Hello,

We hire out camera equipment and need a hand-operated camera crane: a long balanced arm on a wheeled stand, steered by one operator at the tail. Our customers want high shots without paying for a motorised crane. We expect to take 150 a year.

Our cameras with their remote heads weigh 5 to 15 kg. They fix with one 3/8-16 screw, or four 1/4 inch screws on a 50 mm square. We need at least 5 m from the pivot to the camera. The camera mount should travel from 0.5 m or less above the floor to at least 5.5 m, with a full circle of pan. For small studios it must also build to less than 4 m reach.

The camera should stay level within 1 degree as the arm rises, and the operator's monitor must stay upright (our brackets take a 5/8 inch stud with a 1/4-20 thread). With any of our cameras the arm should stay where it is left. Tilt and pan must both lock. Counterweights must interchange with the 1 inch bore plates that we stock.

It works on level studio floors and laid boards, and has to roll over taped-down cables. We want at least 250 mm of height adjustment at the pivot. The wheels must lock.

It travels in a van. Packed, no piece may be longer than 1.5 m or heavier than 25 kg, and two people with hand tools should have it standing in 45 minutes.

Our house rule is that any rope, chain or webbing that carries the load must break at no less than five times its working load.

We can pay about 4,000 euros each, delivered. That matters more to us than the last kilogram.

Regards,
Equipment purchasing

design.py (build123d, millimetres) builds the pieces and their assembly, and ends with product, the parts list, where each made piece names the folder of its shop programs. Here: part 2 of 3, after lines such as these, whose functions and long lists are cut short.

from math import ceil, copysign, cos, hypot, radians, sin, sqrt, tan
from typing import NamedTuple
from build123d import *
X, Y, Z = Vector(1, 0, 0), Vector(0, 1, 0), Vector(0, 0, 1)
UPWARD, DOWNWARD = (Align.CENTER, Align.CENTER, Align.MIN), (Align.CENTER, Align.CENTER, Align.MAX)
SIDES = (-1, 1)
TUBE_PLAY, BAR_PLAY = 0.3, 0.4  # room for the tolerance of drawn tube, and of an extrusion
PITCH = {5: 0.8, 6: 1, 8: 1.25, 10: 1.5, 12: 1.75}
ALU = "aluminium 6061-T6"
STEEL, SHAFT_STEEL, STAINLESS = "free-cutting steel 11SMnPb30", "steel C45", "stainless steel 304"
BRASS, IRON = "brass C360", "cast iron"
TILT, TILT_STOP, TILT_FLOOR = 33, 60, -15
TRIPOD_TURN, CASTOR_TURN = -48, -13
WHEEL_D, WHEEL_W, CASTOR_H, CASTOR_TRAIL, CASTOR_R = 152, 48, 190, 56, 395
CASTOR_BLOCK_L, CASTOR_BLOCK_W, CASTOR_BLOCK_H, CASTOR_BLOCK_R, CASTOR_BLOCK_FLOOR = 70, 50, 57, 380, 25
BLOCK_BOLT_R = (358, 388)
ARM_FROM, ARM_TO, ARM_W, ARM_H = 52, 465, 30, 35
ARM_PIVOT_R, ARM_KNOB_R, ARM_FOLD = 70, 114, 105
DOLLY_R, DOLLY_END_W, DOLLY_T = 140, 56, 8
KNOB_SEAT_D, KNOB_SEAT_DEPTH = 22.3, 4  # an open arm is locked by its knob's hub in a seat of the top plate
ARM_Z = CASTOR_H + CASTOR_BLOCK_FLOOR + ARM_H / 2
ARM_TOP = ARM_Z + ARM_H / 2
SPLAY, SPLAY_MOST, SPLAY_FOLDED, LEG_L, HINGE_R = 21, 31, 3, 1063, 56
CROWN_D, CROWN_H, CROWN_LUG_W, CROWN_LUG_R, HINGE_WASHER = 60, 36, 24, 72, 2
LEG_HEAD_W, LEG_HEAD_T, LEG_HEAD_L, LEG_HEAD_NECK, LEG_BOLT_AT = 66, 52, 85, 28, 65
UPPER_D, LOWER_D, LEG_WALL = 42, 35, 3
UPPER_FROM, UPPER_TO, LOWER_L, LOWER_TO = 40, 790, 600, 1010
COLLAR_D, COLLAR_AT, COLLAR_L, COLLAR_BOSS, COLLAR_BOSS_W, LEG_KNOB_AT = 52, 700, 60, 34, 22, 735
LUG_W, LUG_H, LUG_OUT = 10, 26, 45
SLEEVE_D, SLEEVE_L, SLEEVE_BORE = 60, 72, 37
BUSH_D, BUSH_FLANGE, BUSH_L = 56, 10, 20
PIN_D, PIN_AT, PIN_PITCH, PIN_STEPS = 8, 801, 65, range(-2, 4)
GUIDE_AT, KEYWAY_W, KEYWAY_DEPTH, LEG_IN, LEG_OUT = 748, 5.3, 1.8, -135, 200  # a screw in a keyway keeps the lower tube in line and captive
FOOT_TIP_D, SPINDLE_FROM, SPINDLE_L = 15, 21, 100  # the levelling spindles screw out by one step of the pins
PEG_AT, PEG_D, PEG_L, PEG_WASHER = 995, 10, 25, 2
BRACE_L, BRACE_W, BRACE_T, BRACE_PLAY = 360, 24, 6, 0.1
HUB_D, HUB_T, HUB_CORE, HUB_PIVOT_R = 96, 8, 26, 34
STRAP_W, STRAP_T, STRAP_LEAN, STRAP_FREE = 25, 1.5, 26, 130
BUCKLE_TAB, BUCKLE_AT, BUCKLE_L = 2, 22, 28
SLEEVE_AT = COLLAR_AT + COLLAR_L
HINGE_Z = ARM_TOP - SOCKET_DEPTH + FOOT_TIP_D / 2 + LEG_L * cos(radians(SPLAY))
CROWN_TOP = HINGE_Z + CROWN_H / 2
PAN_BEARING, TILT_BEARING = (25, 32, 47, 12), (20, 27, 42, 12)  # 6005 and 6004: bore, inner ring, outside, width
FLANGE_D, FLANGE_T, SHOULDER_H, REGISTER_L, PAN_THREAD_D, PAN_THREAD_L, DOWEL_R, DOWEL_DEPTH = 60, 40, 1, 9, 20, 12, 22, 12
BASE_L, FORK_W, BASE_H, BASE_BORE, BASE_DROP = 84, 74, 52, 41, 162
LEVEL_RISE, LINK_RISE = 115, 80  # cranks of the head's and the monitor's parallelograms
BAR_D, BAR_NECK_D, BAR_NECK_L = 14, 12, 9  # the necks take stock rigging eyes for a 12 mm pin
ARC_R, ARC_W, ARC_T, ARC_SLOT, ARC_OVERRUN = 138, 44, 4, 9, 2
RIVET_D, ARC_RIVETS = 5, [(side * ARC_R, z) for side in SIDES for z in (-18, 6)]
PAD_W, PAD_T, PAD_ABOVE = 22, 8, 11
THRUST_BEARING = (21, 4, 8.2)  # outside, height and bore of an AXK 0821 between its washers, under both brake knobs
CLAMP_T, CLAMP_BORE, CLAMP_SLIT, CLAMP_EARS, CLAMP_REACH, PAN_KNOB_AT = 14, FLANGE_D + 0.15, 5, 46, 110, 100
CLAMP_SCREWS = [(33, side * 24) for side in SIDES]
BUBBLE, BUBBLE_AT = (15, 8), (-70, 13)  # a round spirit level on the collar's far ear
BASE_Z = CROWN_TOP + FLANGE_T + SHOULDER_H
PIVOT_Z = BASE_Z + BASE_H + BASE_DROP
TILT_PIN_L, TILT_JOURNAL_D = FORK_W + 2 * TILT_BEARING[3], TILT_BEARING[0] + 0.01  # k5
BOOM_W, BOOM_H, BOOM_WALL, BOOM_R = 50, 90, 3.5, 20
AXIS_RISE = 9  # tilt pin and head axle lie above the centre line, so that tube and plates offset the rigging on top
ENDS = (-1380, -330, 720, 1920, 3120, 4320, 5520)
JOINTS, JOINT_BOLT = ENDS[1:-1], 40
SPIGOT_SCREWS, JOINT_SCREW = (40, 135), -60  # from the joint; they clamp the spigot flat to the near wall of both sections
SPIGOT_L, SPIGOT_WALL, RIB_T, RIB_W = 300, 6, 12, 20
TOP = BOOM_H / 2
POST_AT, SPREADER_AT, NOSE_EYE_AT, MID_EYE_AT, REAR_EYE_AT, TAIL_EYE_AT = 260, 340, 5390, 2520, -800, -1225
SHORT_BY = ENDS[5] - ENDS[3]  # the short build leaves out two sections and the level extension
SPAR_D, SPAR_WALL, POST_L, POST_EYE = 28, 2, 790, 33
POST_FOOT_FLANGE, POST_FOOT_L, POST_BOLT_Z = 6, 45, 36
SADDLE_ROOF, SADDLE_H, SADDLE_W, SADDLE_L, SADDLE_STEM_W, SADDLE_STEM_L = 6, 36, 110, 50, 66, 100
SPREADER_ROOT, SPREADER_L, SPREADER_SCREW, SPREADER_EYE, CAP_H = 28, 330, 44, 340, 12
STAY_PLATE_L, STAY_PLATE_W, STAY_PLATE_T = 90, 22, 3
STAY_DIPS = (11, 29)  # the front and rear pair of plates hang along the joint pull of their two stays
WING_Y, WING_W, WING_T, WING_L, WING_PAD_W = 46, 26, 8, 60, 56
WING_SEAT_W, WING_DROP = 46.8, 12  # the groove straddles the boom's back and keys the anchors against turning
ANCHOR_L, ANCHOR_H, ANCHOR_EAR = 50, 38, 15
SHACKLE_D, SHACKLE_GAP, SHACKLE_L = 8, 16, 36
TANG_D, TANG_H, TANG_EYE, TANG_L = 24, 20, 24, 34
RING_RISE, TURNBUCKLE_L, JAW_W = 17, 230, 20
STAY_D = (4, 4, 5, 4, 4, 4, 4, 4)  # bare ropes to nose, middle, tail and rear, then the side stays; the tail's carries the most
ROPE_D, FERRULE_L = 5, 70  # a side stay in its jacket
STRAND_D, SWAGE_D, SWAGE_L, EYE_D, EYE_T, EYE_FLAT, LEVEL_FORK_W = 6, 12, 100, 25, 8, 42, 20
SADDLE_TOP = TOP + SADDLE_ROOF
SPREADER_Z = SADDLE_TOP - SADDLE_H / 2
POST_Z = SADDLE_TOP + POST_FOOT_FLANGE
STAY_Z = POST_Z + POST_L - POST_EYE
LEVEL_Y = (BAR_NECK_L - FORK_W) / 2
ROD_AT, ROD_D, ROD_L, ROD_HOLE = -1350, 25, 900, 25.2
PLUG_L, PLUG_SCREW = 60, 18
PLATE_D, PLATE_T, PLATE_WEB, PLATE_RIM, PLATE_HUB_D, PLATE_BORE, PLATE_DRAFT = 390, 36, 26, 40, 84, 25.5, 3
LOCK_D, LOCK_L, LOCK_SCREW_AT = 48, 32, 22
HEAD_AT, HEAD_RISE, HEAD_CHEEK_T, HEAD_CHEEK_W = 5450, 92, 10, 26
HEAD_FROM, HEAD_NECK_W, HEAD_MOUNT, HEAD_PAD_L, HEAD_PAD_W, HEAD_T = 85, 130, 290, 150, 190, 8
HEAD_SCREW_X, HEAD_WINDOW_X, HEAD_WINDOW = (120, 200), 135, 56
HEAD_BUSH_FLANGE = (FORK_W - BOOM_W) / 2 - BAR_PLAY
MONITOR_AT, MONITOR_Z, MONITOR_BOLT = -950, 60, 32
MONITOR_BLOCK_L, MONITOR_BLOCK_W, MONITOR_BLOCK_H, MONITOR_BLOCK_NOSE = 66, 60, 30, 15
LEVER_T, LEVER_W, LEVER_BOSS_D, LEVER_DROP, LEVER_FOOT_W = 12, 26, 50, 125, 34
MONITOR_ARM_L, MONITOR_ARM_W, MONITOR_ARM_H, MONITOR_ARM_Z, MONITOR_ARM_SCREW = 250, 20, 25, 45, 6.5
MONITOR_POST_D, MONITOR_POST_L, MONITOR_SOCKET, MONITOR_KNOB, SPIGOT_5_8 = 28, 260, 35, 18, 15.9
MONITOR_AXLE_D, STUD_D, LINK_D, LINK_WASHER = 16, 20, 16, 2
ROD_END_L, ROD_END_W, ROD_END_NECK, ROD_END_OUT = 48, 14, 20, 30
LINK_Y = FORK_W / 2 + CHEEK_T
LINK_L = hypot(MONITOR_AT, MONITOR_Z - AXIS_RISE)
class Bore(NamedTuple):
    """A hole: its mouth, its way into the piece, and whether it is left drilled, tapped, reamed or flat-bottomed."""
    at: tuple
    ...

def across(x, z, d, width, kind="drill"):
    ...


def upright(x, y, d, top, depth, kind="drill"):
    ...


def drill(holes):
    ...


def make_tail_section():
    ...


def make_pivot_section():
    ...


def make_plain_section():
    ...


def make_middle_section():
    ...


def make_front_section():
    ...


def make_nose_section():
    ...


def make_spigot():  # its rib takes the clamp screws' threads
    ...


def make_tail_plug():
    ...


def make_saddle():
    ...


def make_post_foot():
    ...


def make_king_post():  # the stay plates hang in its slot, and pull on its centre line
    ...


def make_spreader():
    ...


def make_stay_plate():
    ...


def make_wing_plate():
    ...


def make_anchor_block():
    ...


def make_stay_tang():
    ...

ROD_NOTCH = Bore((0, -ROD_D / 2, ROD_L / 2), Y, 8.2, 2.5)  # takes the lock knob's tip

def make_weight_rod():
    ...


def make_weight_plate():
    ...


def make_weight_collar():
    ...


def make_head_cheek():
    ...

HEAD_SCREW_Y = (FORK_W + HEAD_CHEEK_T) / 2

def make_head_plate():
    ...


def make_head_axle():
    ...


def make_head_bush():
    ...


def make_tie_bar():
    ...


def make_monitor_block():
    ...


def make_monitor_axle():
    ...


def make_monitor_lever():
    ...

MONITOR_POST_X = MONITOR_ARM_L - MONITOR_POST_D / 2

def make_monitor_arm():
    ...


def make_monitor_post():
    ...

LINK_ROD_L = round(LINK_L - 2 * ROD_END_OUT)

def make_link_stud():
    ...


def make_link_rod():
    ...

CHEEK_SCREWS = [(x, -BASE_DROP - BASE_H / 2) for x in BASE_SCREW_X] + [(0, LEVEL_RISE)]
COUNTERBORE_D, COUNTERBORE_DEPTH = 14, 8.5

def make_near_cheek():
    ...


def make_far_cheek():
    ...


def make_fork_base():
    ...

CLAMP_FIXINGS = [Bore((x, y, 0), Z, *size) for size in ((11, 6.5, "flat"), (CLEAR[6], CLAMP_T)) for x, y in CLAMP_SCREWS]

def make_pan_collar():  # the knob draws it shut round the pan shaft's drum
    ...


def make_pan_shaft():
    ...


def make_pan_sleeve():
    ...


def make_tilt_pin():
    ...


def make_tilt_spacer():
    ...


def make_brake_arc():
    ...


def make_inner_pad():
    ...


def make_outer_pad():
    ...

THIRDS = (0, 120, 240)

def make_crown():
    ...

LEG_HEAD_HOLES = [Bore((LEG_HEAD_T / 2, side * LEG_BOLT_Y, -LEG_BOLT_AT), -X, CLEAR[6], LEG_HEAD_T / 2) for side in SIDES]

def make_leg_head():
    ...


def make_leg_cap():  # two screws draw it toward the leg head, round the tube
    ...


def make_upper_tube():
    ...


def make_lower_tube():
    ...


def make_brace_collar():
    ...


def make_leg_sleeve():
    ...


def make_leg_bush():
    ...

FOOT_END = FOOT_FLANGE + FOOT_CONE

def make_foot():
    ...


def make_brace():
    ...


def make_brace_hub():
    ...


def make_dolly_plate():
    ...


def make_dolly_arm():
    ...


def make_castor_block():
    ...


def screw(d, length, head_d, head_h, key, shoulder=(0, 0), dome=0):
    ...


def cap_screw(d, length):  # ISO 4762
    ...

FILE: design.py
def button_screw(d, length):  # ISO 7380
    head_d, head_h, key = {5: (9.5, 2.75, 3), 6: (10.5, 3.3, 4), 8: (14, 4.4, 5)}[d]
    return screw(d, length, head_d, head_h, key, dome=0.8 * head_h)


SHOULDER_THREAD_L = 13


def shoulder_screw(length):  # ISO 7379, 10 mm with an M8 thread
    return screw(8, length + SHOULDER_THREAD_L, 16, 7, 5, shoulder=(PEG_D - 0.04, length))


def lock_nut(d):  # ISO 7040
    flats, body, height = {6: (10, 5.2, 7), 8: (13, 6.8, 9.2), 10: (16, 8.4, 11.4), 12: (18, 10.8, 14.4)}[d]
    with BuildPart() as p:
        with BuildSketch():
            RegularPolygon(flats / 2, 6, major_radius=False)
        extrude(amount=body)
        Cylinder(0.46 * flats, height, align=UPWARD)
        Hole(d / 2)
    return p.part


def thin_nut(d):  # ISO 4035
    with BuildPart() as p:
        with BuildSketch():
            RegularPolygon({10: 8, 12: 9}[d], 6, major_radius=False)
        extrude(amount=d / 2)
        Hole(d / 2)
    return p.part


def rivet(d, grip):  # a stainless blind rivet, drawn as a solid one
    with BuildPart() as p:
        with BuildSketch(Plane.XZ):
            with BuildLine():
                head, top = 0.87 * d, 0.6 * d
                Polyline((head, 0), (d / 2, 0), (d / 2, -grip), (head, -grip))
                RadiusArc((head, -grip), (0, -grip - top), d)
                Line((0, -grip - top), (0, top))
                RadiusArc((0, top), (head, 0), d)
            make_face()
        revolve(axis=Axis.Z)
    return p.part


def pin(d, length, bore=0):
    with BuildPart() as p:
        Cylinder(d / 2, length, align=UPWARD)
        if bore:
            Hole(bore / 2)
    return p.part


def star_knob(d, length, size=40):  # DIN 6336, with a stud
    with BuildPart() as p:
        with BuildSketch(Plane.XY.offset(0.35 * size)):
            Circle(size / 2)
            with PolarLocations(0.58 * size, 7):
                Circle(0.16 * size, mode=Mode.SUBTRACT)
        extrude(amount=0.27 * size)
        Cylinder(0.22 * size, 0.35 * size, align=UPWARD)
        Cylinder(d / 2, length, align=DOWNWARD)
    return p.part


def wing_screw():  # DIN 316 M8x16
    with BuildPart() as p:
        with BuildSketch(Plane.XZ) as s:
            Polygon((6, 0), (22, 12), (17, 22), (0, 8), (-17, 22), (-22, 12), (-6, 0), align=None)
            fillet([v for v in s.vertices() if abs(v.X) > 10], 4)
        extrude(amount=2, both=True)
        Cylinder(7, 10, align=UPWARD)
        Cylinder(4, 16, align=DOWNWARD)
    return p.part


def inner_ring(bore, middle, outside, width):
    return pin(middle, width, bore)


def outer_ring(bore, middle, outside, width):  # with the balls and seals as one ring
    with BuildPart() as p:
        add(pin(outside, width, outside - 8))
        with Locations((0, 0, 0.3)):
            add(pin(outside - 8, width - 0.6, middle + 0.2))
    return p.part


PAN_NUT_H = 9


def bearing_nut():  # GUK 20x1, with a nylon ring
    with BuildPart() as p:
        add(pin(32, PAN_NUT_H, PAN_THREAD_D))
        with PolarLocations(16, 4):
            Box(4, 4, 2 * PAN_NUT_H, mode=Mode.SUBTRACT)
    return p.part


def open_eye():  # M6; the rope is laid in from +y, and presses toward -y
    with BuildPart() as p:
        with BuildSketch(Plane.YZ):
            with Locations((0, RING_RISE)):
                Circle(14)
                Circle(8, mode=Mode.SUBTRACT)
                Rectangle(20, ROPE_D + 1, rotation=30, align=(Align.MIN, Align.CENTER), mode=Mode.SUBTRACT)
        extrude(amount=3, both=True)
        Cylinder(8.5, 6, align=UPWARD)
        Cylinder(3, 40, align=DOWNWARD)
    return p.part


def shackle():
    """Its pin lies along z, its bow toward +x."""
    half = (SHACKLE_GAP + SHACKLE_D) / 2
    bend = SHACKLE_L - SHACKLE_GAP / 2
    with BuildPart() as p:
        with BuildLine(Plane.XZ):
            Line((0, half), (bend, half))
            ThreePointArc((bend, half), (bend + half, 0), (bend, -half))
            Line((bend, -half), (0, -half))
        with BuildSketch(Plane((0, 0, half), z_dir=X)):
            Circle(SHACKLE_D / 2 - 0.1)
        sweep()
        with Locations((0, 0, half), (0, 0, -half)):
            Cylinder(SHACKLE_D + 0.5, SHACKLE_D)
        drill([Bore((0, 0, 0), Z, SHACKLE_D + 0.2, SHACKLE_GAP), upright(0, 0, SHACKLE_D, 0, SHACKLE_GAP)])
    return p.part


def shackle_pin():
    with BuildPart() as p:
        with BuildSketch(Plane.XZ):
            with Locations((0, 9)):
                Circle(7.5)
                Circle(2, mode=Mode.SUBTRACT)
        extrude(amount=2, both=True)
        Cylinder(6, 4, align=UPWARD)
        Cylinder(SHACKLE_D / 2, SHACKLE_GAP + 2 * SHACKLE_D, align=DOWNWARD)
    return p.part


JAW_RING_R, JAW_RING_AT = 8, JAW_W + 2


def jaw_pin():  # ISO 2341 B
    with BuildPart() as p:
        Cylinder(5, 2, align=UPWARD)
        Cylinder(3, JAW_RING_AT + 4, align=DOWNWARD)
        drill([across(0, -JAW_RING_AT, 2, 6)])
    return p.part


def jaw_ring():
    with BuildPart() as p:
        with Locations((JAW_RING_R - 0.3, 0, -JAW_RING_AT)):
            Torus(JAW_RING_R, 0.5)
    return p.part


def rod_x(d, start, end):
    return Pos(start, 0, 0) * Rot(0, 90, 0) * pin(d, end - start)


def turnbuckle():  # one solid, without its lock nuts
    """Jaw at the origin, its pin along z; the rope's eye at the far end."""
    with BuildPart() as p:
        with BuildSketch():
            with Locations((10, 0)):
                SlotOverall(34, 14)
        extrude(amount=JAW_W / 2, both=True)
        Box(34, 14, WING_T + 0.4, mode=Mode.SUBTRACT)
        Hole(3.1)
        with BuildSketch():
            with Locations((120, 0)):
                SlotOverall(110, 16)
                Rectangle(82, 9, mode=Mode.SUBTRACT)
        extrude(amount=4.5, both=True)
        add([rod_x(6, 25, 100), rod_x(6, 140, TURNBUCKLE_L - 7)])
        with Locations((TURNBUCKLE_L, 0, -3.5)):
            add(pin(20, 7, 10))
    return p.part


LEVEL_BODY, LEVEL_STUD, LEVEL_JOINT = (55, 205), (165, 245), HEAD_AT - SHORT_BY


def level_eye(shank, width=EYE_T):
    """A rigging terminal: its hole along z, its shank toward +x."""
    with BuildPart() as p:
        with BuildSketch():
            Circle(EYE_D / 2)
            Rectangle(EYE_FLAT + 2, SWAGE_D + 2, align=(Align.MIN, Align.CENTER))
            Circle(BAR_NECK_D / 2 + 0.15, mode=Mode.SUBTRACT)
        extrude(amount=width / 2, both=True)
        add(rod_x(SWAGE_D, EYE_FLAT, shank))
    return p.part


def level_turnbuckle():  # without its lock nuts
    with BuildPart() as p:
        add([level_eye(LEVEL_BODY[0]), rod_x(18, *LEVEL_BODY)])
        add(rod_x(12, LEVEL_STUD[0] - 30, LEVEL_BODY[1]), mode=Mode.SUBTRACT)
    return p.part


def level_cable():  # a strand that only pulls, drawn as a straight rod
    with BuildPart() as p:
        add([rod_x(SWAGE_D, LEVEL_STUD[0], LEVEL_STUD[1] + SWAGE_L), rod_x(STRAND_D, LEVEL_STUD[1], LEVEL_JOINT - EYE_D)])
        add(Pos(LEVEL_JOINT, 0, 0) * Rot(0, 0, 180) * level_eye(SWAGE_L))
    return p.part


def level_extension():  # likewise, with a fork for the level cable's eye
    with BuildPart() as p:
        add([level_eye(SWAGE_L, LEVEL_FORK_W), rod_x(STRAND_D, EYE_D, SHORT_BY - EYE_D)])
        Box(EYE_D + 4, EYE_D, EYE_T + 0.4, mode=Mode.SUBTRACT)
        add(Pos(SHORT_BY, 0, 0) * Rot(0, 0, 180) * level_eye(SWAGE_L))
    return p.part


def rod_end():  # ISO 12240-4, M10 male
    with BuildPart() as p:
        Cylinder(14, 10.5)
        Cylinder(7, ROD_END_W - 0.2)
        add([rod_x(13, 11, ROD_END_NECK), rod_x(10, 11, ROD_END_L)])
        Hole(5)
    return p.part


def monitor_spigot():  # 5/8 inch spigot with a 1/4-20 UNC stud
    with BuildPart() as p:
        Cylinder(SPIGOT_5_8 / 2, MONITOR_SOCKET, align=DOWNWARD)
        Cylinder(6.35 / 2, 6, align=UPWARD)
    return p.part


def tube_cap(height, slotted=False):  # the ribs that grip the tube are left out
    with BuildPart() as p:
        Cylinder(SPAR_D / 2, height, align=UPWARD)
        fillet(p.edges().sort_by(Axis.Z)[-1], 2)
        Cylinder(SPAR_D / 2 - SPAR_WALL + 0.02, 12, align=DOWNWARD)
        if slotted:
            with Locations((0, 0, height)):
                Box(SPAR_D, ROPE_D + 0.5, height / 2 + ROPE_D / 2, align=DOWNWARD, mode=Mode.SUBTRACT)
    return p.part


def safety_pin():  # its sprung ball is left out
    with BuildPart() as p:
        Cylinder(PIN_D / 2, SLEEVE_D + 8, align=DOWNWARD)
        Cylinder(7, 8, align=UPWARD)
    return p.part


def spindle():  # its ball at the origin
    with BuildPart() as p:
        Sphere(FOOT_TIP_D / 2)
        Cylinder(5, SPINDLE_FROM, align=UPWARD)
        with BuildSketch(Plane.XY.offset(SPINDLE_FROM)):
            RegularPolygon(7, 6, major_radius=False)
        extrude(amount=-9)
        with Locations((0, 0, SPINDLE_FROM)):
            Cylinder(6, SPINDLE_L, align=UPWARD)
    return p.part


def strap():  # limp webbing, drawn as a stiff loop
    """The buckles' bolt lies on the y axis; the bight, toward +z, is pulled tight onto the foot's peg, behind its head."""
    half = CASTOR_BLOCK_W / 2 + BUCKLE_TAB
    root = (Pos(-BLOCK_BOLT_R[1], 0, -ARM_Z) * LEG * Pos(0, 0, PEG_D / 2 - PEG_AT)).position.rotate(Axis.Y, -STRAP_LEAN)
    way = X.rotate(Axis.Y, -SPLAY - STRAP_LEAN)
    bend = root.Z + (STRAP_W / 2 - root.X) / way.X * way.Z - half
    with BuildPart() as p:
        with BuildSketch(Plane.YZ):
            with Locations((0, bend)):
                Circle(half + STRAP_T)
                Rectangle(2 * (half + STRAP_T), bend - BUCKLE_AT / 2, align=(Align.CENTER, Align.MAX))
                Circle(half, mode=Mode.SUBTRACT)
                Rectangle(2 * half, bend, align=(Align.CENTER, Align.MAX), mode=Mode.SUBTRACT)
        extrude(amount=STRAP_W / 2, both=True)
    return p.part


def buckle():  # its sprung cam is drawn as part of it
    """Its tab lies on the xz plane, the bolt at the origin."""
    with BuildPart() as p:
        with BuildSketch(Plane.XZ):
            with Locations((0, BUCKLE_AT / 2)):
                SlotCenterToCenter(BUCKLE_AT, STRAP_W, rotation=90)
            Circle(4.1, mode=Mode.SUBTRACT)
        extrude(amount=-BUCKLE_TAB)
        with Locations((0, 5, BUCKLE_AT)):
            Box(STRAP_W + 5, 10, BUCKLE_L, align=UPWARD)
        with Locations((0, BUCKLE_TAB + STRAP_T / 2, BUCKLE_AT)):
            Box(STRAP_W + 0.4, STRAP_T, BUCKLE_L, align=UPWARD, mode=Mode.SUBTRACT)
    return p.part


SWIVEL_D, SWIVEL_H, AXLE_D, CORE_D = 66, 10, 12, 106


def castor_stem():
    with BuildPart() as p:
        Cylinder(SWIVEL_D / 2 - 4, SWIVEL_H, align=DOWNWARD)
        Cylinder(6, 22, align=UPWARD)
        Cylinder(10, 2 * SWIVEL_H, align=DOWNWARD)
    return p.part

def castor_fork():  # the pedal that locks wheel and swivel is drawn as part of it
    top, axle, inside = -SWIVEL_H - 0.1, WHEEL_D / 2 - CASTOR_H, WHEEL_W + 6
    with BuildPart() as p:
        with BuildSketch(Plane.XZ) as s:
            Polygon((-26, top), (-20, top - 55), (CASTOR_TRAIL - 20, axle - 22), (CASTOR_TRAIL + 20, axle - 16), (58, top), align=None)
            fillet(s.vertices().sort_by(Axis.Y)[:3], 14)
        extrude(amount=inside / 2 + 3, both=True)
        with Locations((0, 0, top - 14)):
            Box(4 * CASTOR_TRAIL, inside, CASTOR_H, align=DOWNWARD, mode=Mode.SUBTRACT)
        with Locations((0, 0, top)):
            Cylinder(SWIVEL_D / 2, 14, align=DOWNWARD)
            Cylinder(10.1, SWIVEL_H, align=DOWNWARD, mode=Mode.SUBTRACT)
        with BuildSketch(Plane.XZ):  # brake pedal
            Polygon((30, top - 2), (30, top - 16), (92, top - 29), (110, top - 35), (130, top - 22), (128, top - 19), (109, top - 29), (95, top - 19), align=None)
        extrude(amount=18, both=True)
        with Locations(Location((CASTOR_TRAIL, 0, axle), (90, 0, 0))):
            Cylinder(AXLE_D / 2, inside + 10)
    return p.part


def castor_core():
    with BuildPart() as p:
        Cylinder(CORE_D / 2, WHEEL_W - 4)
        Cylinder(14, WHEEL_W + 5.6)
        Hole(AXLE_D / 2 + 0.05)
    return p.part


def castor_tyre():
    with BuildPart() as p:
        Cylinder(WHEEL_D / 2, WHEEL_W)
        fillet(p.edges().filter_by(GeomType.CIRCLE), 15)
        Hole(CORE_D / 2)
    return p.part


# ---------------------------------------------------------------- places

def facing(at, way):
    """A place whose z axis points the given way."""
    return Plane(at, z_dir=way).location


def on_boom(station, y=0, z=0):
    return BOOM * Pos(-station, y, z)


def level_at(place):
    return Pos(place.position)


def aimed(start, end, z_way):
    """A place at start whose x axis points to end."""
    way = (end - start).normalized()
    return Plane(start, x_dir=way, z_dir=z_way - way * way.dot(z_way)).location


def pointing(place, way):
    return (place * Pos(way)).position - place.position


BOOM = Pos(0, 0, PIVOT_Z) * Rot(0, TILT, 0) * Pos(0, 0, -AXIS_RISE)
FORK = Pos(0, 0, PIVOT_Z)
HEAD = level_at(on_boom(HEAD_AT, 0, AXIS_RISE))
MONITOR = level_at(on_boom(MONITOR_AT, 0, MONITOR_Z))
LEG = Pos(HINGE_R, 0, HINGE_Z) * Rot(0, -SPLAY, 0)

RAYS = [Rot(0, 0, TRIPOD_TURN + angle) for angle in THIRDS]
LEGS = [ray * LEG for ray in RAYS]
STRAPS = [ray * Pos(BLOCK_BOLT_R[1], 0, ARM_Z) * Rot(0, STRAP_LEAN, 0) for ray in RAYS]
CASTORS = [level_at(ray * Pos(CASTOR_R, 0, CASTOR_H)) * Rot(0, 0, CASTOR_TURN) for ray in RAYS]
WHEELS = [castor * Pos(CASTOR_TRAIL, 0, WHEEL_D / 2 - CASTOR_H) * Rot(90, 0, 0) for castor in CASTORS]
FORE, ABOVE = pointing(BOOM, -X), pointing(BOOM, Z)
STAND, FLIP = Rot(90, 0, 0), Rot(180, 0, 0)  # STAND turns a flat piece's y axis upward, and its z axis to the near side

BRACE_LOW = (LEG * Pos(-LUG_OUT, 0, -COLLAR_AT - LUG_H / 2)).position
BRACE_HIGH = Vector(HUB_PIVOT_R, 0, BRACE_LOW.Z + sqrt(BRACE_L ** 2 - (BRACE_LOW.X - HUB_PIVOT_R) ** 2))
BRACE_PIVOTS = [ray * Pos(end) for end in (BRACE_LOW, BRACE_HIGH) for ray in RAYS]
LEVEL_LINE = aimed((FORK * Pos(0, LEVEL_Y, LEVEL_RISE)).position, (HEAD * Pos(0, LEVEL_Y, LEVEL_RISE)).position, Y)
LINK_ENDS = [(place * Pos(0, LINK_Y + LINK_WASHER + ROD_END_W / 2, LINK_RISE)).position for place in (FORK, MONITOR)]
LINK = aimed(*LINK_ENDS, Y)
MONITOR_ARM = MONITOR * Pos(0, -MONITOR_BLOCK_W / 2 - LEVER_T, MONITOR_ARM_Z) * Rot(0, 0, -90)
MONITOR_POST = MONITOR_ARM * Pos(MONITOR_POST_X, 0, MONITOR_ARM_H / 2)

# Stays: tangs at nose, middle, tail and rear. The ropes meet in four shackles: ahead of the post, behind it, and each side of the rear anchor
TANGS = [on_boom(a, 0, TOP + rise) * Rot(0, 0, 0 if a > POST_AT else 180)
         for a, rise in ((NOSE_EYE_AT, WING_T), (MID_EYE_AT, WING_T), (TAIL_EYE_AT, 0), (REAR_EYE_AT, ANCHOR_H))]
STAY_LINKS = [on_boom(POST_AT, 0, STAY_Z) * Rot(0, turn, 0) * STAND for turn in (180 - STAY_DIPS[0], STAY_DIPS[1])]
STAY_PLATES = [link * Pos(0, 0, (side * layer - 0.5) * STAY_PLATE_T) for link, layer in zip(STAY_LINKS, (1.5, 0.5)) for side in SIDES]
GUIDES = [(side * y, SPREADER_Z + z) for y, z in ((SPREADER_ROOT + SPREADER_L + CAP_H / 2, 0), (SPREADER_EYE, SPAR_D / 2 + RING_RISE)) for side in SIDES]


def on_ear(station, ear, guide_y):
    """A place in an anchor's ear of that thickness, pointing to a guide on the spreader."""
    z = TOP - WING_DROP + ear / 2
    return aimed(on_boom(station, copysign(WING_Y, guide_y), z).position, on_boom(SPREADER_AT, guide_y, z).position, ABOVE)


SHACKLES = [link * Pos(STAY_PLATE_L, 0, 0) for link in STAY_LINKS] + [on_ear(REAR_EYE_AT, ANCHOR_EAR, y) for y, z in GUIDES[:2]]
BOWS = [SHACKLES[n] * Pos(SHACKLE_L - d / 2, 0, 0) * STAND for n, d in zip((0, 0, 1, 1, 2, 3, 2, 3), STAY_D)]
TURNBUCKLES = [aimed((tang * Pos(TANG_EYE, 0, TANG_H / 2)).position, bow.position, -Y) for tang, bow in zip(TANGS, BOWS)]
TURNBUCKLES += [on_ear(station, WING_T, y) for station, (y, z) in zip((NOSE_EYE_AT, NOSE_EYE_AT, MID_EYE_AT, MID_EYE_AT), GUIDES)]

if __name__ == "__main__":
    cap_10x110, cap_8x20, button_8x25 = cap_screw(10, 110), cap_screw(8, 20), button_screw(8, 25)
    nut_6, nut_8, nut_10 = lock_nut(6), lock_nut(8), lock_nut(10)
    wall_y, cheek_y, head_y, lever_y = BOOM_W / 2, FORK_W / 2, FORK_W / 2 + HEAD_CHEEK_T, -MONITOR_BLOCK_W / 2
    brake_z, pan_z = PIVOT_Z - ARC_R, BASE_Z - CLAMP_T / 2
    block_bolts = [(ray, r, CASTOR_BLOCK_W / 2 + t) for r, t in zip(BLOCK_BOLT_R, (0, BUCKLE_TAB)) for ray in RAYS]
    collars = [on_boom(ROD_AT) * Rot(0, -TILT, 0) * facing((0, side * (wall_y + PLATE_T), 0), side * Y) * Rot(0, 0, 45) for side in SIDES]
    spreaders = [on_boom(SPREADER_AT, 0, SPREADER_Z) * Rot(-side * 90, 0, 0) * Pos(0, 0, SPREADER_ROOT) for side in SIDES]
    rod_ends = [LINK, aimed(*LINK_ENDS[::-1], Y)]
    leg_knob_x = LOWER_D / 2 + 20
    pan_knob = (-PAN_KNOB_AT, -CLAMP_EARS / 2, pan_z)
    jaw_pins = [place * Pos(0, 0, JAW_W / 2) for place in TURNBUCKLES]
    level_joint = LEVEL_LINE * Pos(LEVEL_JOINT, 0, 0)

    def many(piece, places):
        return [place * piece for place in places]

    assembly = Compound(children=[
        *many(make_dolly_plate(), [RAYS[0] * Pos(0, 0, z) for z in (ARM_TOP - ARM_H - DOLLY_T, ARM_TOP)]),  # Dolly plate
        *many(make_dolly_arm(), [ray * Pos(0, 0, ARM_Z) for ray in RAYS]),  # Dolly arm
        *many(cap_screw(10, 65), [ray * Pos(ARM_PIVOT_R, 0, ARM_TOP + DOLLY_T) for ray in RAYS]),  # Arm bolt
        *many(nut_10, [ray * Pos(ARM_PIVOT_R, 0, ARM_Z - ARM_H / 2 - DOLLY_T) * FLIP for ray in RAYS]),  # Arm nut
        *many(star_knob(8, 50, 50), [ray * Pos(ARM_KNOB_R, 0, ARM_TOP + DOLLY_T - KNOB_SEAT_DEPTH) for ray in RAYS]),  # Arm knob
        *many(make_castor_block(), [ray * Pos(CASTOR_BLOCK_R, 0, CASTOR_H) for ray in RAYS]),  # Castor block
        *many(button_screw(8, 65), [ray * facing((r, y, ARM_Z), Y) for ray, r, y in block_bolts]),  # Block bolt
        *many(nut_8, [ray * facing((r, -y, ARM_Z), -Y) for ray, r, y in block_bolts]),  # Block nut
        *many(castor_stem(), CASTORS),  # Castor stem
        *many(castor_fork(), CASTORS),  # Castor fork
        *many(castor_core(), WHEELS),  # Castor core
        *many(castor_tyre(), WHEELS),  # Castor tyre
        *many(strap(), STRAPS),  # Safety strap
        *many(buckle(), [place * Rot(0, 0, turn) * Pos(0, CASTOR_BLOCK_W / 2, 0) for place in STRAPS for turn in (0, 180)]),  # Strap buckle
        RAYS[0] * Pos(0, 0, HINGE_Z) * make_crown(),  # Crown-1
        *many(make_leg_head(), LEGS),  # Leg head
        *many(pin(20, HINGE_WASHER, 10.5), [leg * facing((0, side * CROWN_LUG_W / 2, 0), side * Y) for leg in LEGS for side in SIDES]),  # Hinge washer
        *many(cap_screw(10, 80), [leg * facing((0, LEG_HEAD_W / 2, 0), Y) for leg in LEGS]),  # Hinge bolt
        *many(nut_10, [leg * facing((0, -LEG_HEAD_W / 2, 0), -Y) for leg in LEGS]),  # Hinge nut
        *many(make_upper_tube(), [leg * Pos(0, 0, -UPPER_TO) for leg in LEGS]),  # Upper tube
        *many(make_leg_cap(), LEGS),  # Leg cap
        *many(cap_screw(6, 45), [leg * facing(hole.at, X) for leg in LEGS for hole in LEG_HEAD_HOLES]),  # Tube bolt
        *many(make_brace_collar(), [leg * Pos(0, 0, -COLLAR_AT) for leg in LEGS]),  # Brace collar
        *many(make_leg_sleeve(), [leg * Pos(0, 0, -SLEEVE_AT - SLEEVE_L) for leg in LEGS]),  # Leg sleeve
        *many(make_leg_bush(), [leg * Pos(0, 0, -SLEEVE_AT - SLEEVE_L - BUSH_FLANGE) for leg in LEGS]),  # Leg bush
        *many(make_lower_tube(), [leg * Pos(0, 0, -LOWER_TO) for leg in LEGS]),  # Lower tube
        *many(make_foot(), [leg * Pos(0, 0, -LOWER_TO) * Rot(0, 0, -90) for leg in LEGS]),  # Foot
        *many(spindle(), [leg * Pos(0, 0, -LEG_L) for leg in LEGS]),  # Foot spindle
        *many(thin_nut(12), [leg * Pos(0, 0, -LOWER_TO - FOOT_END) * FLIP for leg in LEGS]),  # Spindle nut
        *many(pin(24, PEG_WASHER, 8.4), [leg * facing((LOWER_D / 2, 0, -PEG_AT), X) for leg in LEGS]),  # Peg washer
        *many(shoulder_screw(PEG_L), [leg * facing((LOWER_D / 2 + PEG_WASHER + PEG_L, 0, -PEG_AT), X) for leg in LEGS]),  # Strap peg
        *many(button_screw(5, 10), [leg * facing((-COLLAR_D / 2, 0, -GUIDE_AT), -X) for leg in LEGS]),  # Guide screw
        *many(star_knob(8, 20), [leg * facing((leg_knob_x, 0, -LEG_KNOB_AT), X) for leg in LEGS]),  # Leg knob
        *many(safety_pin(), [leg * facing((0, -SLEEVE_D / 2, -PIN_AT), -Y) for leg in LEGS]),  # Safety pin
        *many(make_brace(), [ray * Pos(0, LUG_W / 2 + BRACE_PLAY / 2, 0) * aimed(BRACE_LOW, BRACE_HIGH, Y) for ray in RAYS]),  # Brace
        RAYS[0] * Pos(0, 0, BRACE_HIGH.Z) * make_brace_hub(),  # Brace hub-1
        *many(cap_screw(6, 25), [place * facing((0, LUG_W / 2 + BRACE_T + BRACE_PLAY, 0), Y) for place in BRACE_PIVOTS]),  # Brace bolt
        *many(nut_6, [place * facing((0, -LUG_W / 2, 0), -Y) for place in BRACE_PIVOTS]),  # Brace nut
        RAYS[0] * Pos(0, 0, CROWN_TOP - REGISTER_L) * make_pan_shaft(),  # Pan shaft-1
        RAYS[0] * Pos(0, DOWEL_R, CROWN_TOP - DOWEL_DEPTH + 1) * pin(6, 24),  # Dowel-1
        Pos(0, 0, CROWN_TOP - CROWN_H - 2.5) * pin(24, 2.5, 13),  # Centre washer-1
        Pos(0, 0, CROWN_TOP - CROWN_H - 2.5) * FLIP * cap_screw(12, 50),  # Centre bolt-1
        *many(inner_ring(*PAN_BEARING), [Pos(0, 0, BASE_Z + z) for z in (0, BASE_H - PAN_BEARING[3])]),  # Pan inner ring
        *many(outer_ring(*PAN_BEARING), [Pos(0, 0, BASE_Z + z) for z in (0, BASE_H - PAN_BEARING[3])]),  # Pan outer ring
        Pos(0, 0, BASE_Z + PAN_BEARING[3]) * make_pan_sleeve(),  # Pan sleeve-1
        Pos(0, 0, BASE_Z + BASE_H) * bearing_nut(),  # Pan nut-1
        Pos(0, 0, BASE_Z) * make_fork_base(),  # Fork base-1
        Pos(0, 0, BASE_Z - CLAMP_T) * make_pan_collar(),  # Pan collar-1
        *many(cap_screw(6, 20), [facing((x, y, BASE_Z - CLAMP_T + CLAMP_FIXINGS[0].depth), -Z) for x, y in CLAMP_SCREWS]),  # Clamp screw
        *many(pin(*THRUST_BEARING), [facing(pan_knob, -Y), facing((0, LINK_Y, brake_z), Y)]),  # Thrust bearing
        facing(pan_knob, -Y) * Pos(0, 0, THRUST_BEARING[1]) * star_knob(8, 50, 32),  # Pan knob-1
        Pos(*BUBBLE_AT, BASE_Z) * pin(*BUBBLE),  # Bubble level-1
        FORK * Pos(0, -cheek_y, 0) * Rot(0, 0, 180) * STAND * make_near_cheek(),  # Near cheek-1
        FORK * Pos(0, cheek_y, 0) * STAND * make_far_cheek(),  # Far cheek-1
        *many(cap_8x20, [FORK * facing((x, side * (LINK_Y - COUNTERBORE_DEPTH), z), side * Y) for side in SIDES for x, z in CHEEK_SCREWS]),  # Cheek screw
        *many(make_tie_bar(), [place * facing((0, cheek_y, LEVEL_RISE), -Y) for place in (FORK, HEAD)]),  # Tie bar
        *many(inner_ring(*TILT_BEARING), [FORK * facing((0, side * cheek_y, 0), side * Y) for side in SIDES]),  # Tilt inner ring
        *many(outer_ring(*TILT_BEARING), [FORK * facing((0, side * cheek_y, 0), side * Y) for side in SIDES]),  # Tilt outer ring
        *many(make_tilt_spacer(), [FORK * facing((0, side * cheek_y, 0), -side * Y) for side in SIDES]),  # Tilt spacer
        FORK * facing((0, -TILT_PIN_L / 2, 0), Y) * make_tilt_pin(),  # Tilt pin-1
        on_boom(0, wall_y + ARC_T, AXIS_RISE) * STAND * make_brake_arc(),  # Brake arc-1
        *many(rivet(RIVET_D, ARC_T + BOOM_WALL), [on_boom(a) * facing((0, wall_y + ARC_T, AXIS_RISE + z), Y) for a, z in ARC_RIVETS]),  # Arc rivet
        Pos(0, wall_y - PAD_T / 2, brake_z) * make_inner_pad(),  # Inner pad-1
        Pos(0, cheek_y - PAD_T / 2, brake_z) * make_outer_pad(),  # Outer pad-1
        facing((0, LINK_Y + THRUST_BEARING[1], brake_z), Y) * star_knob(8, 45, 50),  # Tilt knob-1
        on_boom(ENDS[1]) * make_tail_section(),  # Tail section-1
        on_boom(ENDS[2]) * make_pivot_section(),  # Pivot section-1
        on_boom(ENDS[3]) * make_plain_section(),  # Plain section-1
        on_boom(ENDS[4]) * make_middle_section(),  # Middle section-1
        on_boom(ENDS[5]) * make_front_section(),  # Front section-1
        on_boom(ENDS[6]) * make_nose_section(),  # Nose section-1
        *many(make_spigot(), [on_boom(a + SPIGOT_L / 2, -BAR_PLAY) for a in JOINTS]),  # Spigot
        *many(button_screw(8, 16), [on_boom(a + b, -wall_y) * STAND for a in JOINTS for b in SPIGOT_SCREWS]),  # Spigot screw
        *many(button_screw(8, 16), [on_boom(a + JOINT_SCREW, -wall_y) * STAND for a in JOINTS]),  # Joint screw
        *many(cap_10x110, [on_boom(a - JOINT_BOLT, 0, TOP) for a in JOINTS]),  # Joint bolt
        *many(nut_10, [on_boom(a - JOINT_BOLT, 0, -TOP) * FLIP for a in JOINTS]),  # Joint nut
        on_boom(SPREADER_AT, 0, SPREADER_Z) * make_saddle(),  # Saddle-1

        on_boom(SPREADER_AT, 0, SADDLE_TOP) * cap_10x110,  # Saddle bolt-1
        on_boom(SPREADER_AT, 0, -TOP) * FLIP * nut_10,  # Saddle nut-1
        on_boom(POST_AT, 0, SADDLE_TOP) * make_post_foot(),  # Post foot-1
        on_boom(POST_AT, 0, -TOP) * FLIP * cap_screw(10, 120),  # Post bolt-1
        on_boom(POST_AT, 0, POST_Z) * make_king_post(),  # King post-1
        on_boom(POST_AT, -SPAR_D / 2, POST_Z + POST_BOLT_Z) * STAND * button_screw(6, 40),  # Foot bolt-1
        on_boom(POST_AT, 0, POST_Z + POST_BOLT_Z) * facing((0, SPAR_D / 2, 0), Y) * nut_6,  # Foot nut-1
        *many(make_stay_plate(), STAY_PLATES),  # Stay plate
        on_boom(POST_AT, -SPAR_D / 2, STAY_Z) * STAND * cap_screw(8, 40),  # Stay bolt-1
        on_boom(POST_AT, 0, STAY_Z) * facing((0, SPAR_D / 2, 0), Y) * nut_8,  # Stay nut-1
        *many(make_spreader(), spreaders),  # Spreader
        *many(cap_screw(6, 50), [on_boom(SPREADER_AT + SADDLE_L / 2, side * SPREADER_SCREW, SPREADER_Z) * Rot(0, -90, 0) for side in SIDES]),  # Spreader screw
        *many(tube_cap(CAP_H, slotted=True), [place * Pos(0, 0, SPREADER_L) for place in spreaders]),  # Spreader cap
        on_boom(POST_AT, 0, POST_Z + POST_L) * tube_cap(4),  # Post cap-1

        *many(open_eye(), [on_boom(SPREADER_AT, side * SPREADER_EYE, SPREADER_Z + SPAR_D / 2) * Rot(0, 0, 90 - 90 * side) for side in SIDES]),  # Spreader eye
        *many(nut_6, [on_boom(SPREADER_AT, side * SPREADER_EYE, SPREADER_Z - SPAR_D / 2) * FLIP for side in SIDES]),  # Spreader nut
        on_boom(REAR_EYE_AT, 0, TOP) * make_anchor_block(),  # Anchor block-1
        *many(shackle(), SHACKLES),  # Shackle
        *many(shackle_pin(), [place * Pos(0, 0, SHACKLE_GAP / 2 + SHACKLE_D) for place in SHACKLES]),  # Shackle pin
        *many(make_wing_plate(), [on_boom(a, 0, TOP) for a in (NOSE_EYE_AT, MID_EYE_AT)]),  # Wing plate
        *many(make_stay_tang(), TANGS),  # Stay tang
        *many(cap_screw(10, 130), [tang * Pos(0, 0, TANG_H) for tang in TANGS[:3]]),  # Tang bolt
        TANGS[3] * Pos(0, 0, TANG_H) * cap_screw(10, 160),  # Anchor bolt-1
        *many(nut_10, [on_boom(a, 0, -TOP) * FLIP for a in (NOSE_EYE_AT, MID_EYE_AT, TAIL_EYE_AT, REAR_EYE_AT)]),  # Tang nut
        *many(turnbuckle(), TURNBUCKLES),  # Turnbuckle
        *many(jaw_pin(), jaw_pins),  # Jaw pin
        *many(jaw_ring(), jaw_pins),  # Jaw ring
        on_boom(ROD_AT, 0, -BAR_PLAY) * make_tail_plug(),  # Tail plug-1
        *many(button_screw(6, 16), [on_boom(ROD_AT + side * PLUG_SCREW, 0, -TOP) * FLIP for side in SIDES]),  # Plug screw
        on_boom(ROD_AT, ROD_L / 2) * STAND * Rot(0, 0, 90) * make_weight_rod(),  # Weight rod-1
        on_boom(ROD_AT - ROD_D / 2 + ROD_NOTCH.depth - 25) * Rot(0, 90, 0) * star_knob(8, 25),  # Rod knob-1
        *many(make_weight_plate(), [level_at(on_boom(ROD_AT, side * (wall_y + PLATE_T / 2))) * Pos(0, 0, (ROD_D - PLATE_BORE) / 2) * STAND for side in SIDES]),  # Weight plate
        *many(make_weight_collar(), collars),  # Weight collar
        *many(wing_screw(), [place * facing((0, ROD_D / 2 + 16, LOCK_SCREW_AT), Y) * Rot(0, 0, 90) for place in collars]),  # Collar screw
        *many(make_head_bush(), [HEAD * facing((0, side * (wall_y + HEAD_BUSH_FLANGE), 0), -side * Y) for side in SIDES]),  # Head bush
        HEAD * facing((0, -cheek_y, 0), Y) * make_head_axle(),  # Head axle-1
        *many(make_head_cheek(), [HEAD * Pos(0, y, 0) * STAND for y in (-cheek_y, head_y)]),  # Head cheek
        *many(star_knob(8, 25), [HEAD * facing((0, side * head_y, 0), side * Y) for side in SIDES]),  # Head knob
        *many(button_8x25, [HEAD * facing((0, side * head_y, LEVEL_RISE), side * Y) for side in SIDES]),  # Bar screw
        HEAD * Pos(0, 0, HEAD_RISE) * make_head_plate(),  # Head plate-1
        *many(cap_screw(5, 20), [HEAD * Pos(-x, side * HEAD_SCREW_Y, HEAD_RISE + HEAD_T) for x in HEAD_SCREW_X for side in SIDES]),  # Plate screw
        LEVEL_LINE * level_turnbuckle(),  # Level turnbuckle-1
        LEVEL_LINE * level_cable(),  # Level cable-1
        level_joint * level_extension(),  # Level extension-1
        level_joint * Pos(0, 0, LEVEL_FORK_W / 2) * cap_screw(12, 35),  # Level bolt-1
        level_joint * Pos(0, 0, -LEVEL_FORK_W / 2) * FLIP * lock_nut(12),  # Level nut-1
        on_boom(MONITOR_AT, 0, TOP) * make_monitor_block(),  # Monitor block-1
        on_boom(MONITOR_AT - MONITOR_BOLT, 0, -TOP) * FLIP * cap_10x110,  # Monitor bolt-1
        MONITOR * facing((0, lever_y, 0), Y) * make_monitor_axle(),  # Monitor axle-1
        MONITOR * facing((0, -lever_y, 0), Y) * pin(24, 2, 8.4),  # Axle washer-1
        MONITOR * facing((0, 2 - lever_y, 0), Y) * button_screw(8, 16),  # Axle screw-1
        MONITOR * Pos(0, lever_y, 0) * STAND * make_monitor_lever(),  # Monitor lever-1
        MONITOR_ARM * make_monitor_arm(),  # Monitor arm-1
        *many(cap_screw(6, 25), [MONITOR * facing((0, lever_y, MONITOR_ARM_Z + side * MONITOR_ARM_SCREW), Y) for side in SIDES]),  # Lever screw
        MONITOR_POST * make_monitor_post(),  # Monitor post-1
        MONITOR_POST * Pos(0, 0, -MONITOR_ARM_H) * FLIP * cap_screw(8, 40),  # Post screw-1
        MONITOR_POST * Pos(0, 0, MONITOR_POST_L) * monitor_spigot(),  # Monitor spigot-1
        MONITOR_POST * facing((0, SPIGOT_5_8 / 2 + 10, MONITOR_POST_L - MONITOR_KNOB), Y) * star_knob(5, 10, 25),  # Monitor knob-1
        MONITOR * facing((0, lever_y, LINK_RISE), Y) * make_link_stud(),  # Link stud-1
        *many(button_8x25, [MONITOR * facing((0, lever_y - LEVER_T, z), -Y) for z in (LINK_RISE, 0)]),  # Stud screw
        LINK * Pos((LINK_L - LINK_ROD_L) / 2, 0, 0) * Rot(0, 90, 0) * make_link_rod(),  # Link rod-1
        *many(rod_end(), rod_ends),  # Rod end
        *many(thin_nut(10), [place * Pos((LINK_L - LINK_ROD_L) / 2, 0, 0) * Rot(0, -90, 0) * Rot(0, 0, 90) for place in rod_ends]),  # Jam nut
        *many(pin(20, LINK_WASHER, 10.5), [facing(end - ROD_END_W / 2 * Y, -Y) for end in LINK_ENDS]),  # Link washer
        *many(shoulder_screw(ROD_END_W + LINK_WASHER), [facing(end + ROD_END_W / 2 * Y, Y) for end in LINK_ENDS]),  # Link screw
    ])

    made = {
        (ALU, "#2a2a2c paint"): "Tail section, Pivot section, Plain section, Middle section, Front section, Nose section",
        (ALU, "black anodised"): "Spigot, Tail plug, Saddle, Post foot, King post, Spreader, Wing plate, Stay tang, Anchor block, Head cheek, Head plate, Monitor block, "
                                           "Monitor lever, Monitor arm, Monitor post, Link stud, Link rod, Tie bar, Near cheek, Far cheek, Fork base, Pan collar, Tilt spacer, Crown, Leg head, Leg cap, Upper tube, "
                                           "Brace collar, Leg sleeve, Brace hub, Dolly plate, Dolly arm, Castor block",
        (ALU, "aluminium"): "Lower tube, Brace",
        (STEEL, "zinc steel"): "Foot, Weight collar, Pan sleeve, Head axle, Monitor axle",
        (SHAFT_STEEL, "blackened steel"): "Pan shaft, Tilt pin",
        (STAINLESS, "stainless steel"): "Brake arc, Stay plate, Weight rod",
        (BRASS, "brass"): "Head bush, Leg bush, Inner pad, Outer pad",
        (IRON, "#777779 paint"): "Weight plate"}
    # Lock nuts on bolts through tubes are run up until they seat, and no further. Screws that stay in when the crane is struck, and castor stems, get threadlocker
    standard = {
        "Arm bolt": "ISO4762 M10x65", "Arm nut": "ISO7040 M10", "Block bolt": "ISO7380 M8x65", "Block nut": "ISO7040 M8",
        "Hinge washer": "NYLON M10", "Hinge bolt": "ISO4762 M10x80", "Hinge nut": "ISO7040 M10", "Tube bolt": "ISO4762 M6x45", "Guide screw": "ISO7380 M5x10", "Spindle nut": "ISO4035 M12",
        "Brace bolt": "ISO4762 M6x25", "Brace nut": "ISO7040 M6", "Dowel": "ISO2338 6x24", "Centre washer": "ISO7089 M12", "Centre bolt": "ISO4762 M12x50",
        "Pan inner ring": "BEARING 6005", "Pan outer ring": "BEARING 6005", "Tilt inner ring": "BEARING 6004", "Tilt outer ring": "BEARING 6004",
        "Clamp screw": "ISO4762 M6x20", "Cheek screw": "ISO4762 M8x20", "Arc rivet": "RIVET 5x7.5", "Spigot screw": "ISO7380 M8x16", "Joint screw": "ISO7380 M8x16",
        "Joint bolt": "ISO4762 M10x110", "Joint nut": "ISO7040 M10",
        "Saddle bolt": "ISO4762 M10x110", "Saddle nut": "ISO7040 M10", "Post bolt": "ISO4762 M10x120", "Foot bolt": "ISO7380 M6x40", "Foot nut": "ISO7040 M6",
        "Stay bolt": "ISO4762 M8x40", "Stay nut": "ISO7040 M8", "Spreader screw": "ISO4762 M6x50", "Spreader nut": "ISO7040 M6",
        "Tang bolt": "ISO4762 M10x130", "Anchor bolt": "ISO4762 M10x160", "Tang nut": "ISO7040 M10", "Plug screw": "ISO7380 M6x16", "Level bolt": "ISO4762 M12x35", "Level nut": "ISO7040 M12",
        "Bar screw": "ISO7380 M8x25", "Plate screw": "ISO4762 M5x20", "Monitor bolt": "ISO4762 M10x110", "Lever screw": "ISO4762 M6x25",
        "Post screw": "ISO4762 M8x40", "Stud screw": "ISO7380 M8x25", "Axle screw": "ISO7380 M8x16", "Jam nut": "ISO4035 M10", "Link washer": "ISO7089 M10"}

    def bought(name, finish, material, *threads, **more):
        return {"bought": name, "finish": finish, "material": material, **more,
                "threads": [{"male": male, "d": d, "pitch": PITCH.get(d, 1), "from": start, "to": end} for male, d, start, end in threads]}

    def stud(d, length, start=0):
        return True, d, [0, 0, -start], [0, 0, -length]

    def knob(d, length, grams):
        return bought(f"star knob DIN 6336 with steel hub and M{d}x{length} stud", "black plastic", "steel", stud(d, length), grams=grams)

    def shoulder(length):
        return bought(f"shoulder screw ISO 7379 10x{length}", "blackened steel", "steel", stud(8, length + SHOULDER_THREAD_L, length))

    CASTOR = "braked swivel castor 152 mm, polyurethane tread, M12 stem, 170 kg"
    STRAP, WASHER = "webbing strap 25 mm with two bolt-on cam buckles", bought("large washer ISO 7093 M8", "zinc steel", "steel")
    STRAND = "blackened 1x19 strand 6 mm, 29 kN breaking, swaged "
    pieces = {
        **{name: {"folder": name.lower().replace(" ", "_"), "material": material, "finish": finish} for (material, finish), names in made.items() for name in names.split(", ")},
        **{name: {"bought": size, **({"finish": "zinc steel"} if size.startswith("ISO") else {})} for name, size in standard.items()},
        "Arm knob": knob(8, 50, 50), "Leg knob": knob(8, 20, 30), "Pan knob": knob(8, 50, 32), "Tilt knob": knob(8, 45, 47),
        "Rod knob": knob(8, 25, 30), "Head knob": knob(8, 25, 30), "Monitor knob": knob(5, 10, 6),
        "Strap peg": shoulder(PEG_L), "Link screw": shoulder(ROD_END_W + LINK_WASHER),
        "Axle washer": WASHER, "Peg washer": WASHER,
        "Thrust bearing": bought("needle thrust bearing AXK 0821 with two washers AS 0821", "steel", "steel"),
        "Bubble level": bought("round spirit level 15x8", "#b9d84a plastic", "acrylic"),
        "Foot spindle": bought("levelling-foot spindle M12x100 with 15 mm ball and 14 mm hexagon", "zinc steel", "steel", (True, 12, [0, 0, SPINDLE_FROM], [0, 0, SPINDLE_FROM + SPINDLE_L])),
        "Castor stem": bought(CASTOR, "zinc steel", "steel", (True, 12, [0, 0, 0], [0, 0, 22]), grams=200),
        "Castor fork": bought(CASTOR, "zinc steel", "steel", grams=700),
        "Castor core": bought(CASTOR, "#29292b plastic", "PA6", grams=400),
        "Castor tyre": bought(CASTOR, "#ffa400 plastic", "TPU", grams=400),
        "Safety strap": bought(STRAP, "#1c4f8f plastic", "webbing", grams=15, flexible=True),
        "Strap buckle": bought(STRAP, "black paint", "steel", grams=35),
        "Monitor spigot": bought("spigot 5/8 inch with 1/4-20 stud", "blackened steel", "steel"),
        "Safety pin": bought("ball detent pin 8x60", "zinc steel", "steel"),
        "Pan nut": bought("self-locking bearing nut GUK M20x1", "zinc steel", "steel", (False, PAN_THREAD_D, [0, 0, 0], [0, 0, PAN_NUT_H])),
        "Post cap": bought("ribbed plug for 28x2 tube", "black plastic", "LDPE"),
        "Spreader cap": bought("spreader end plug with rope slot, for 28x2 tube", "black plastic", "PA6"),
        "Spreader eye": bought("open eye bolt M6x40", "zinc steel", "steel", stud(6, 40)),
        "Shackle": bought("D-shackle 8 mm, 25 kN breaking", "stainless steel", "steel", (False, SHACKLE_D, [0, 0, -SHACKLE_GAP / 2], [0, 0, -SHACKLE_GAP / 2 - SHACKLE_D])),
        "Shackle pin": bought("screw pin of the 8 mm shackle", "stainless steel", "steel", stud(SHACKLE_D, SHACKLE_GAP + 2 * SHACKLE_D, SHACKLE_GAP + SHACKLE_D)),
        "Turnbuckle": bought("turnbuckle M6, jaw and eye, 11 kN breaking", "zinc steel", "steel"),
        "Jaw pin": bought("clevis pin ISO 2341 B 6x26", "zinc steel", "steel"),
        "Jaw ring": bought("split ring cotter 16 mm, 1 mm wire", "stainless steel", "steel"),
        "Collar screw": bought("wing screw DIN 316 M8x16", "zinc steel", "steel", stud(8, 16)),
        "Level turnbuckle": bought("rigging screw M12 with one eye for a 12 mm pin", "stainless steel", "steel", (False, 12, [LEVEL_BODY[1] - 20, 0, 0], [LEVEL_BODY[1], 0, 0]), grams=220),
        "Level cable": bought(STRAND + "M12 stud and eye for a 12 mm pin", "black plastic", "steel", (True, 12, [LEVEL_STUD[0], 0, 0], [LEVEL_STUD[1], 0, 0]), grams=680),
        "Level extension": bought(STRAND + "fork and eye for 12 mm pins", "black plastic", "steel", grams=570),
        "Rod end": bought("rod end ISO 12240-4, M10 male", "zinc steel", "steel", (True, 10, [ROD_END_NECK, 0, 0], [ROD_END_L, 0, 0]))}

    bodies = {"dolly": []}

    def put(body, names, way=Z, travel=60):
        """A step of the assembly; its copies join that body."""
        names = names.split(", ")
        bodies.setdefault(body, []).extend(names)
        return {"put": names, "from": way, "travel": travel}

    def several(name, numbers):
        return ", ".join(f"{name}-{n}" for n in numbers)

    def pair(body, name):
        return [put(body, f"{name}-{n}", side * Y) for n, side in enumerate(SIDES, 1)]

    def unit(way, travel, *parts):
        return {"put": [name for body, names in parts for name in put(body, names)["put"]], "from": way, "travel": travel}

    def group(name, way, travel, steps):
        return [{"group": name, "steps": steps}, {"put": ["@" + name], "from": way, "travel": travel}]

    legs = [(n + 1, pointing(leg, X), pointing(leg, Y), pointing(leg, Z), pointing(ray, X)) for n, (leg, ray) in enumerate(zip(LEGS, RAYS))]
    rod_sides = list(zip((1, 2), SIDES, collars))
    arm = {1: "dolly", 2: "arm 2", 3: "arm 3"}
    order = [put("dolly", "Dolly plate-1"), *[put(arm[n], f"Dolly arm-{n}") for n in arm], put("dolly", "Dolly plate-2"),
             put("dolly", several("Arm bolt", arm), Z, 80), put("dolly", several("Arm nut", arm), -Z),
             *[put(body, f"Arm knob-{n}", Z, 80) for n, body in enumerate(("dolly", "arm 2 knob", "arm 3 knob"), 1)]]
    tripod = [put("tripod", "Crown-1")]
    for n, out, side, up, radial in legs:
        order += [put(arm[n], f"Castor block-{n}", -Z), put(arm[n], f"Block bolt-{n}", side, 80), put(arm[n], f"Block nut-{n}", -side),
                  unit(-Z, 60, (arm[n], f"Castor stem-{n}"), (f"castor {n}", f"Castor fork-{n}"), (f"wheel {n}", f"Castor core-{n}, Castor tyre-{n}"))]
        upper = f"fold {n}"
        tripod += group(f"leg {n}", radial, 80, [
            put(upper, f"Upper tube-{n}"), put(upper, f"Leg head-{n}", up), put(upper, f"Leg cap-{n}", -out), put(upper, several("Tube bolt", (2 * n - 1, 2 * n)), out),
            put(upper, f"Brace collar-{n}", -up, 110), put(upper, f"Leg sleeve-{n}", -up), put(upper, f"Leg bush-{n}", -up), put(f"leg {n}", f"Lower tube-{n}", -up, 460),
            put(upper, f"Guide screw-{n}", -out, 20), put(f"leg {n}", f"Foot-{n}", -up), put(f"leg {n}", f"Peg washer-{n}", out), put(f"leg {n}", f"Strap peg-{n}", out),
            *group(f"spindle {n}", -up, SPINDLE_L, [put(f"foot {n}", f"Foot spindle-{n}"), put(f"foot {n}", f"Spindle nut-{n}", up, SPINDLE_L)]),
            put(f"leg {n} knob", f"Leg knob-{n}", out), put(f"pin {n}", f"Safety pin-{n}", -side, 80)])
        tripod += [put(upper, several("Hinge washer", (2 * n - 1, 2 * n)), up, 40), put(upper, f"Hinge bolt-{n}", side, 100), put(upper, f"Hinge nut-{n}", -side, 20),
                   put(f"brace {n}", f"Brace-{n}", side, 20), put(upper, f"Brace bolt-{n}", side, 30), put(upper, f"Brace nut-{n}", -side, 20)]
    tripod += [put("hub", "Brace hub-1")]
    tripod += [step for n, out, side, up, radial in legs for step in (put("hub", f"Brace bolt-{n + 3}", side, 30), put("hub", f"Brace nut-{n + 3}", -side, 15))]
    order += group("tripod", Z, 100, tripod)
    for n, out, side, up, radial in legs:
        order += [unit(pointing(STRAPS[n - 1], Z), 160, (arm[n], several("Strap buckle", (2 * n - 1, 2 * n))), (f"strap {n}", f"Safety strap-{n}")),
                  put(arm[n], f"Block bolt-{n + 3}", side, 80), put(arm[n], f"Block nut-{n + 3}", -side)]

    order += group("pan bearing", Z, 40, [
        put("fork", "Fork base-1"), unit(-Z, 30, ("tripod", "Pan inner ring-1"), ("fork", "Pan outer ring-1")), put("tripod", "Pan sleeve-1"),
        unit(Z, 30, ("tripod", "Pan inner ring-2"), ("fork", "Pan outer ring-2")), put("tripod", "Pan shaft-1", -Z, 80), put("tripod", "Pan nut-1"),
        put("tripod", "Dowel-1", -Z, 30), put("fork", "Pan collar-1", -Z, 40), put("fork", "Clamp screw-1, Clamp screw-2", -Z, 40),
        put("fork", "Thrust bearing-1", -Y), put("pan knob", "Pan knob-1", -Y), put("fork", "Bubble level-1")])
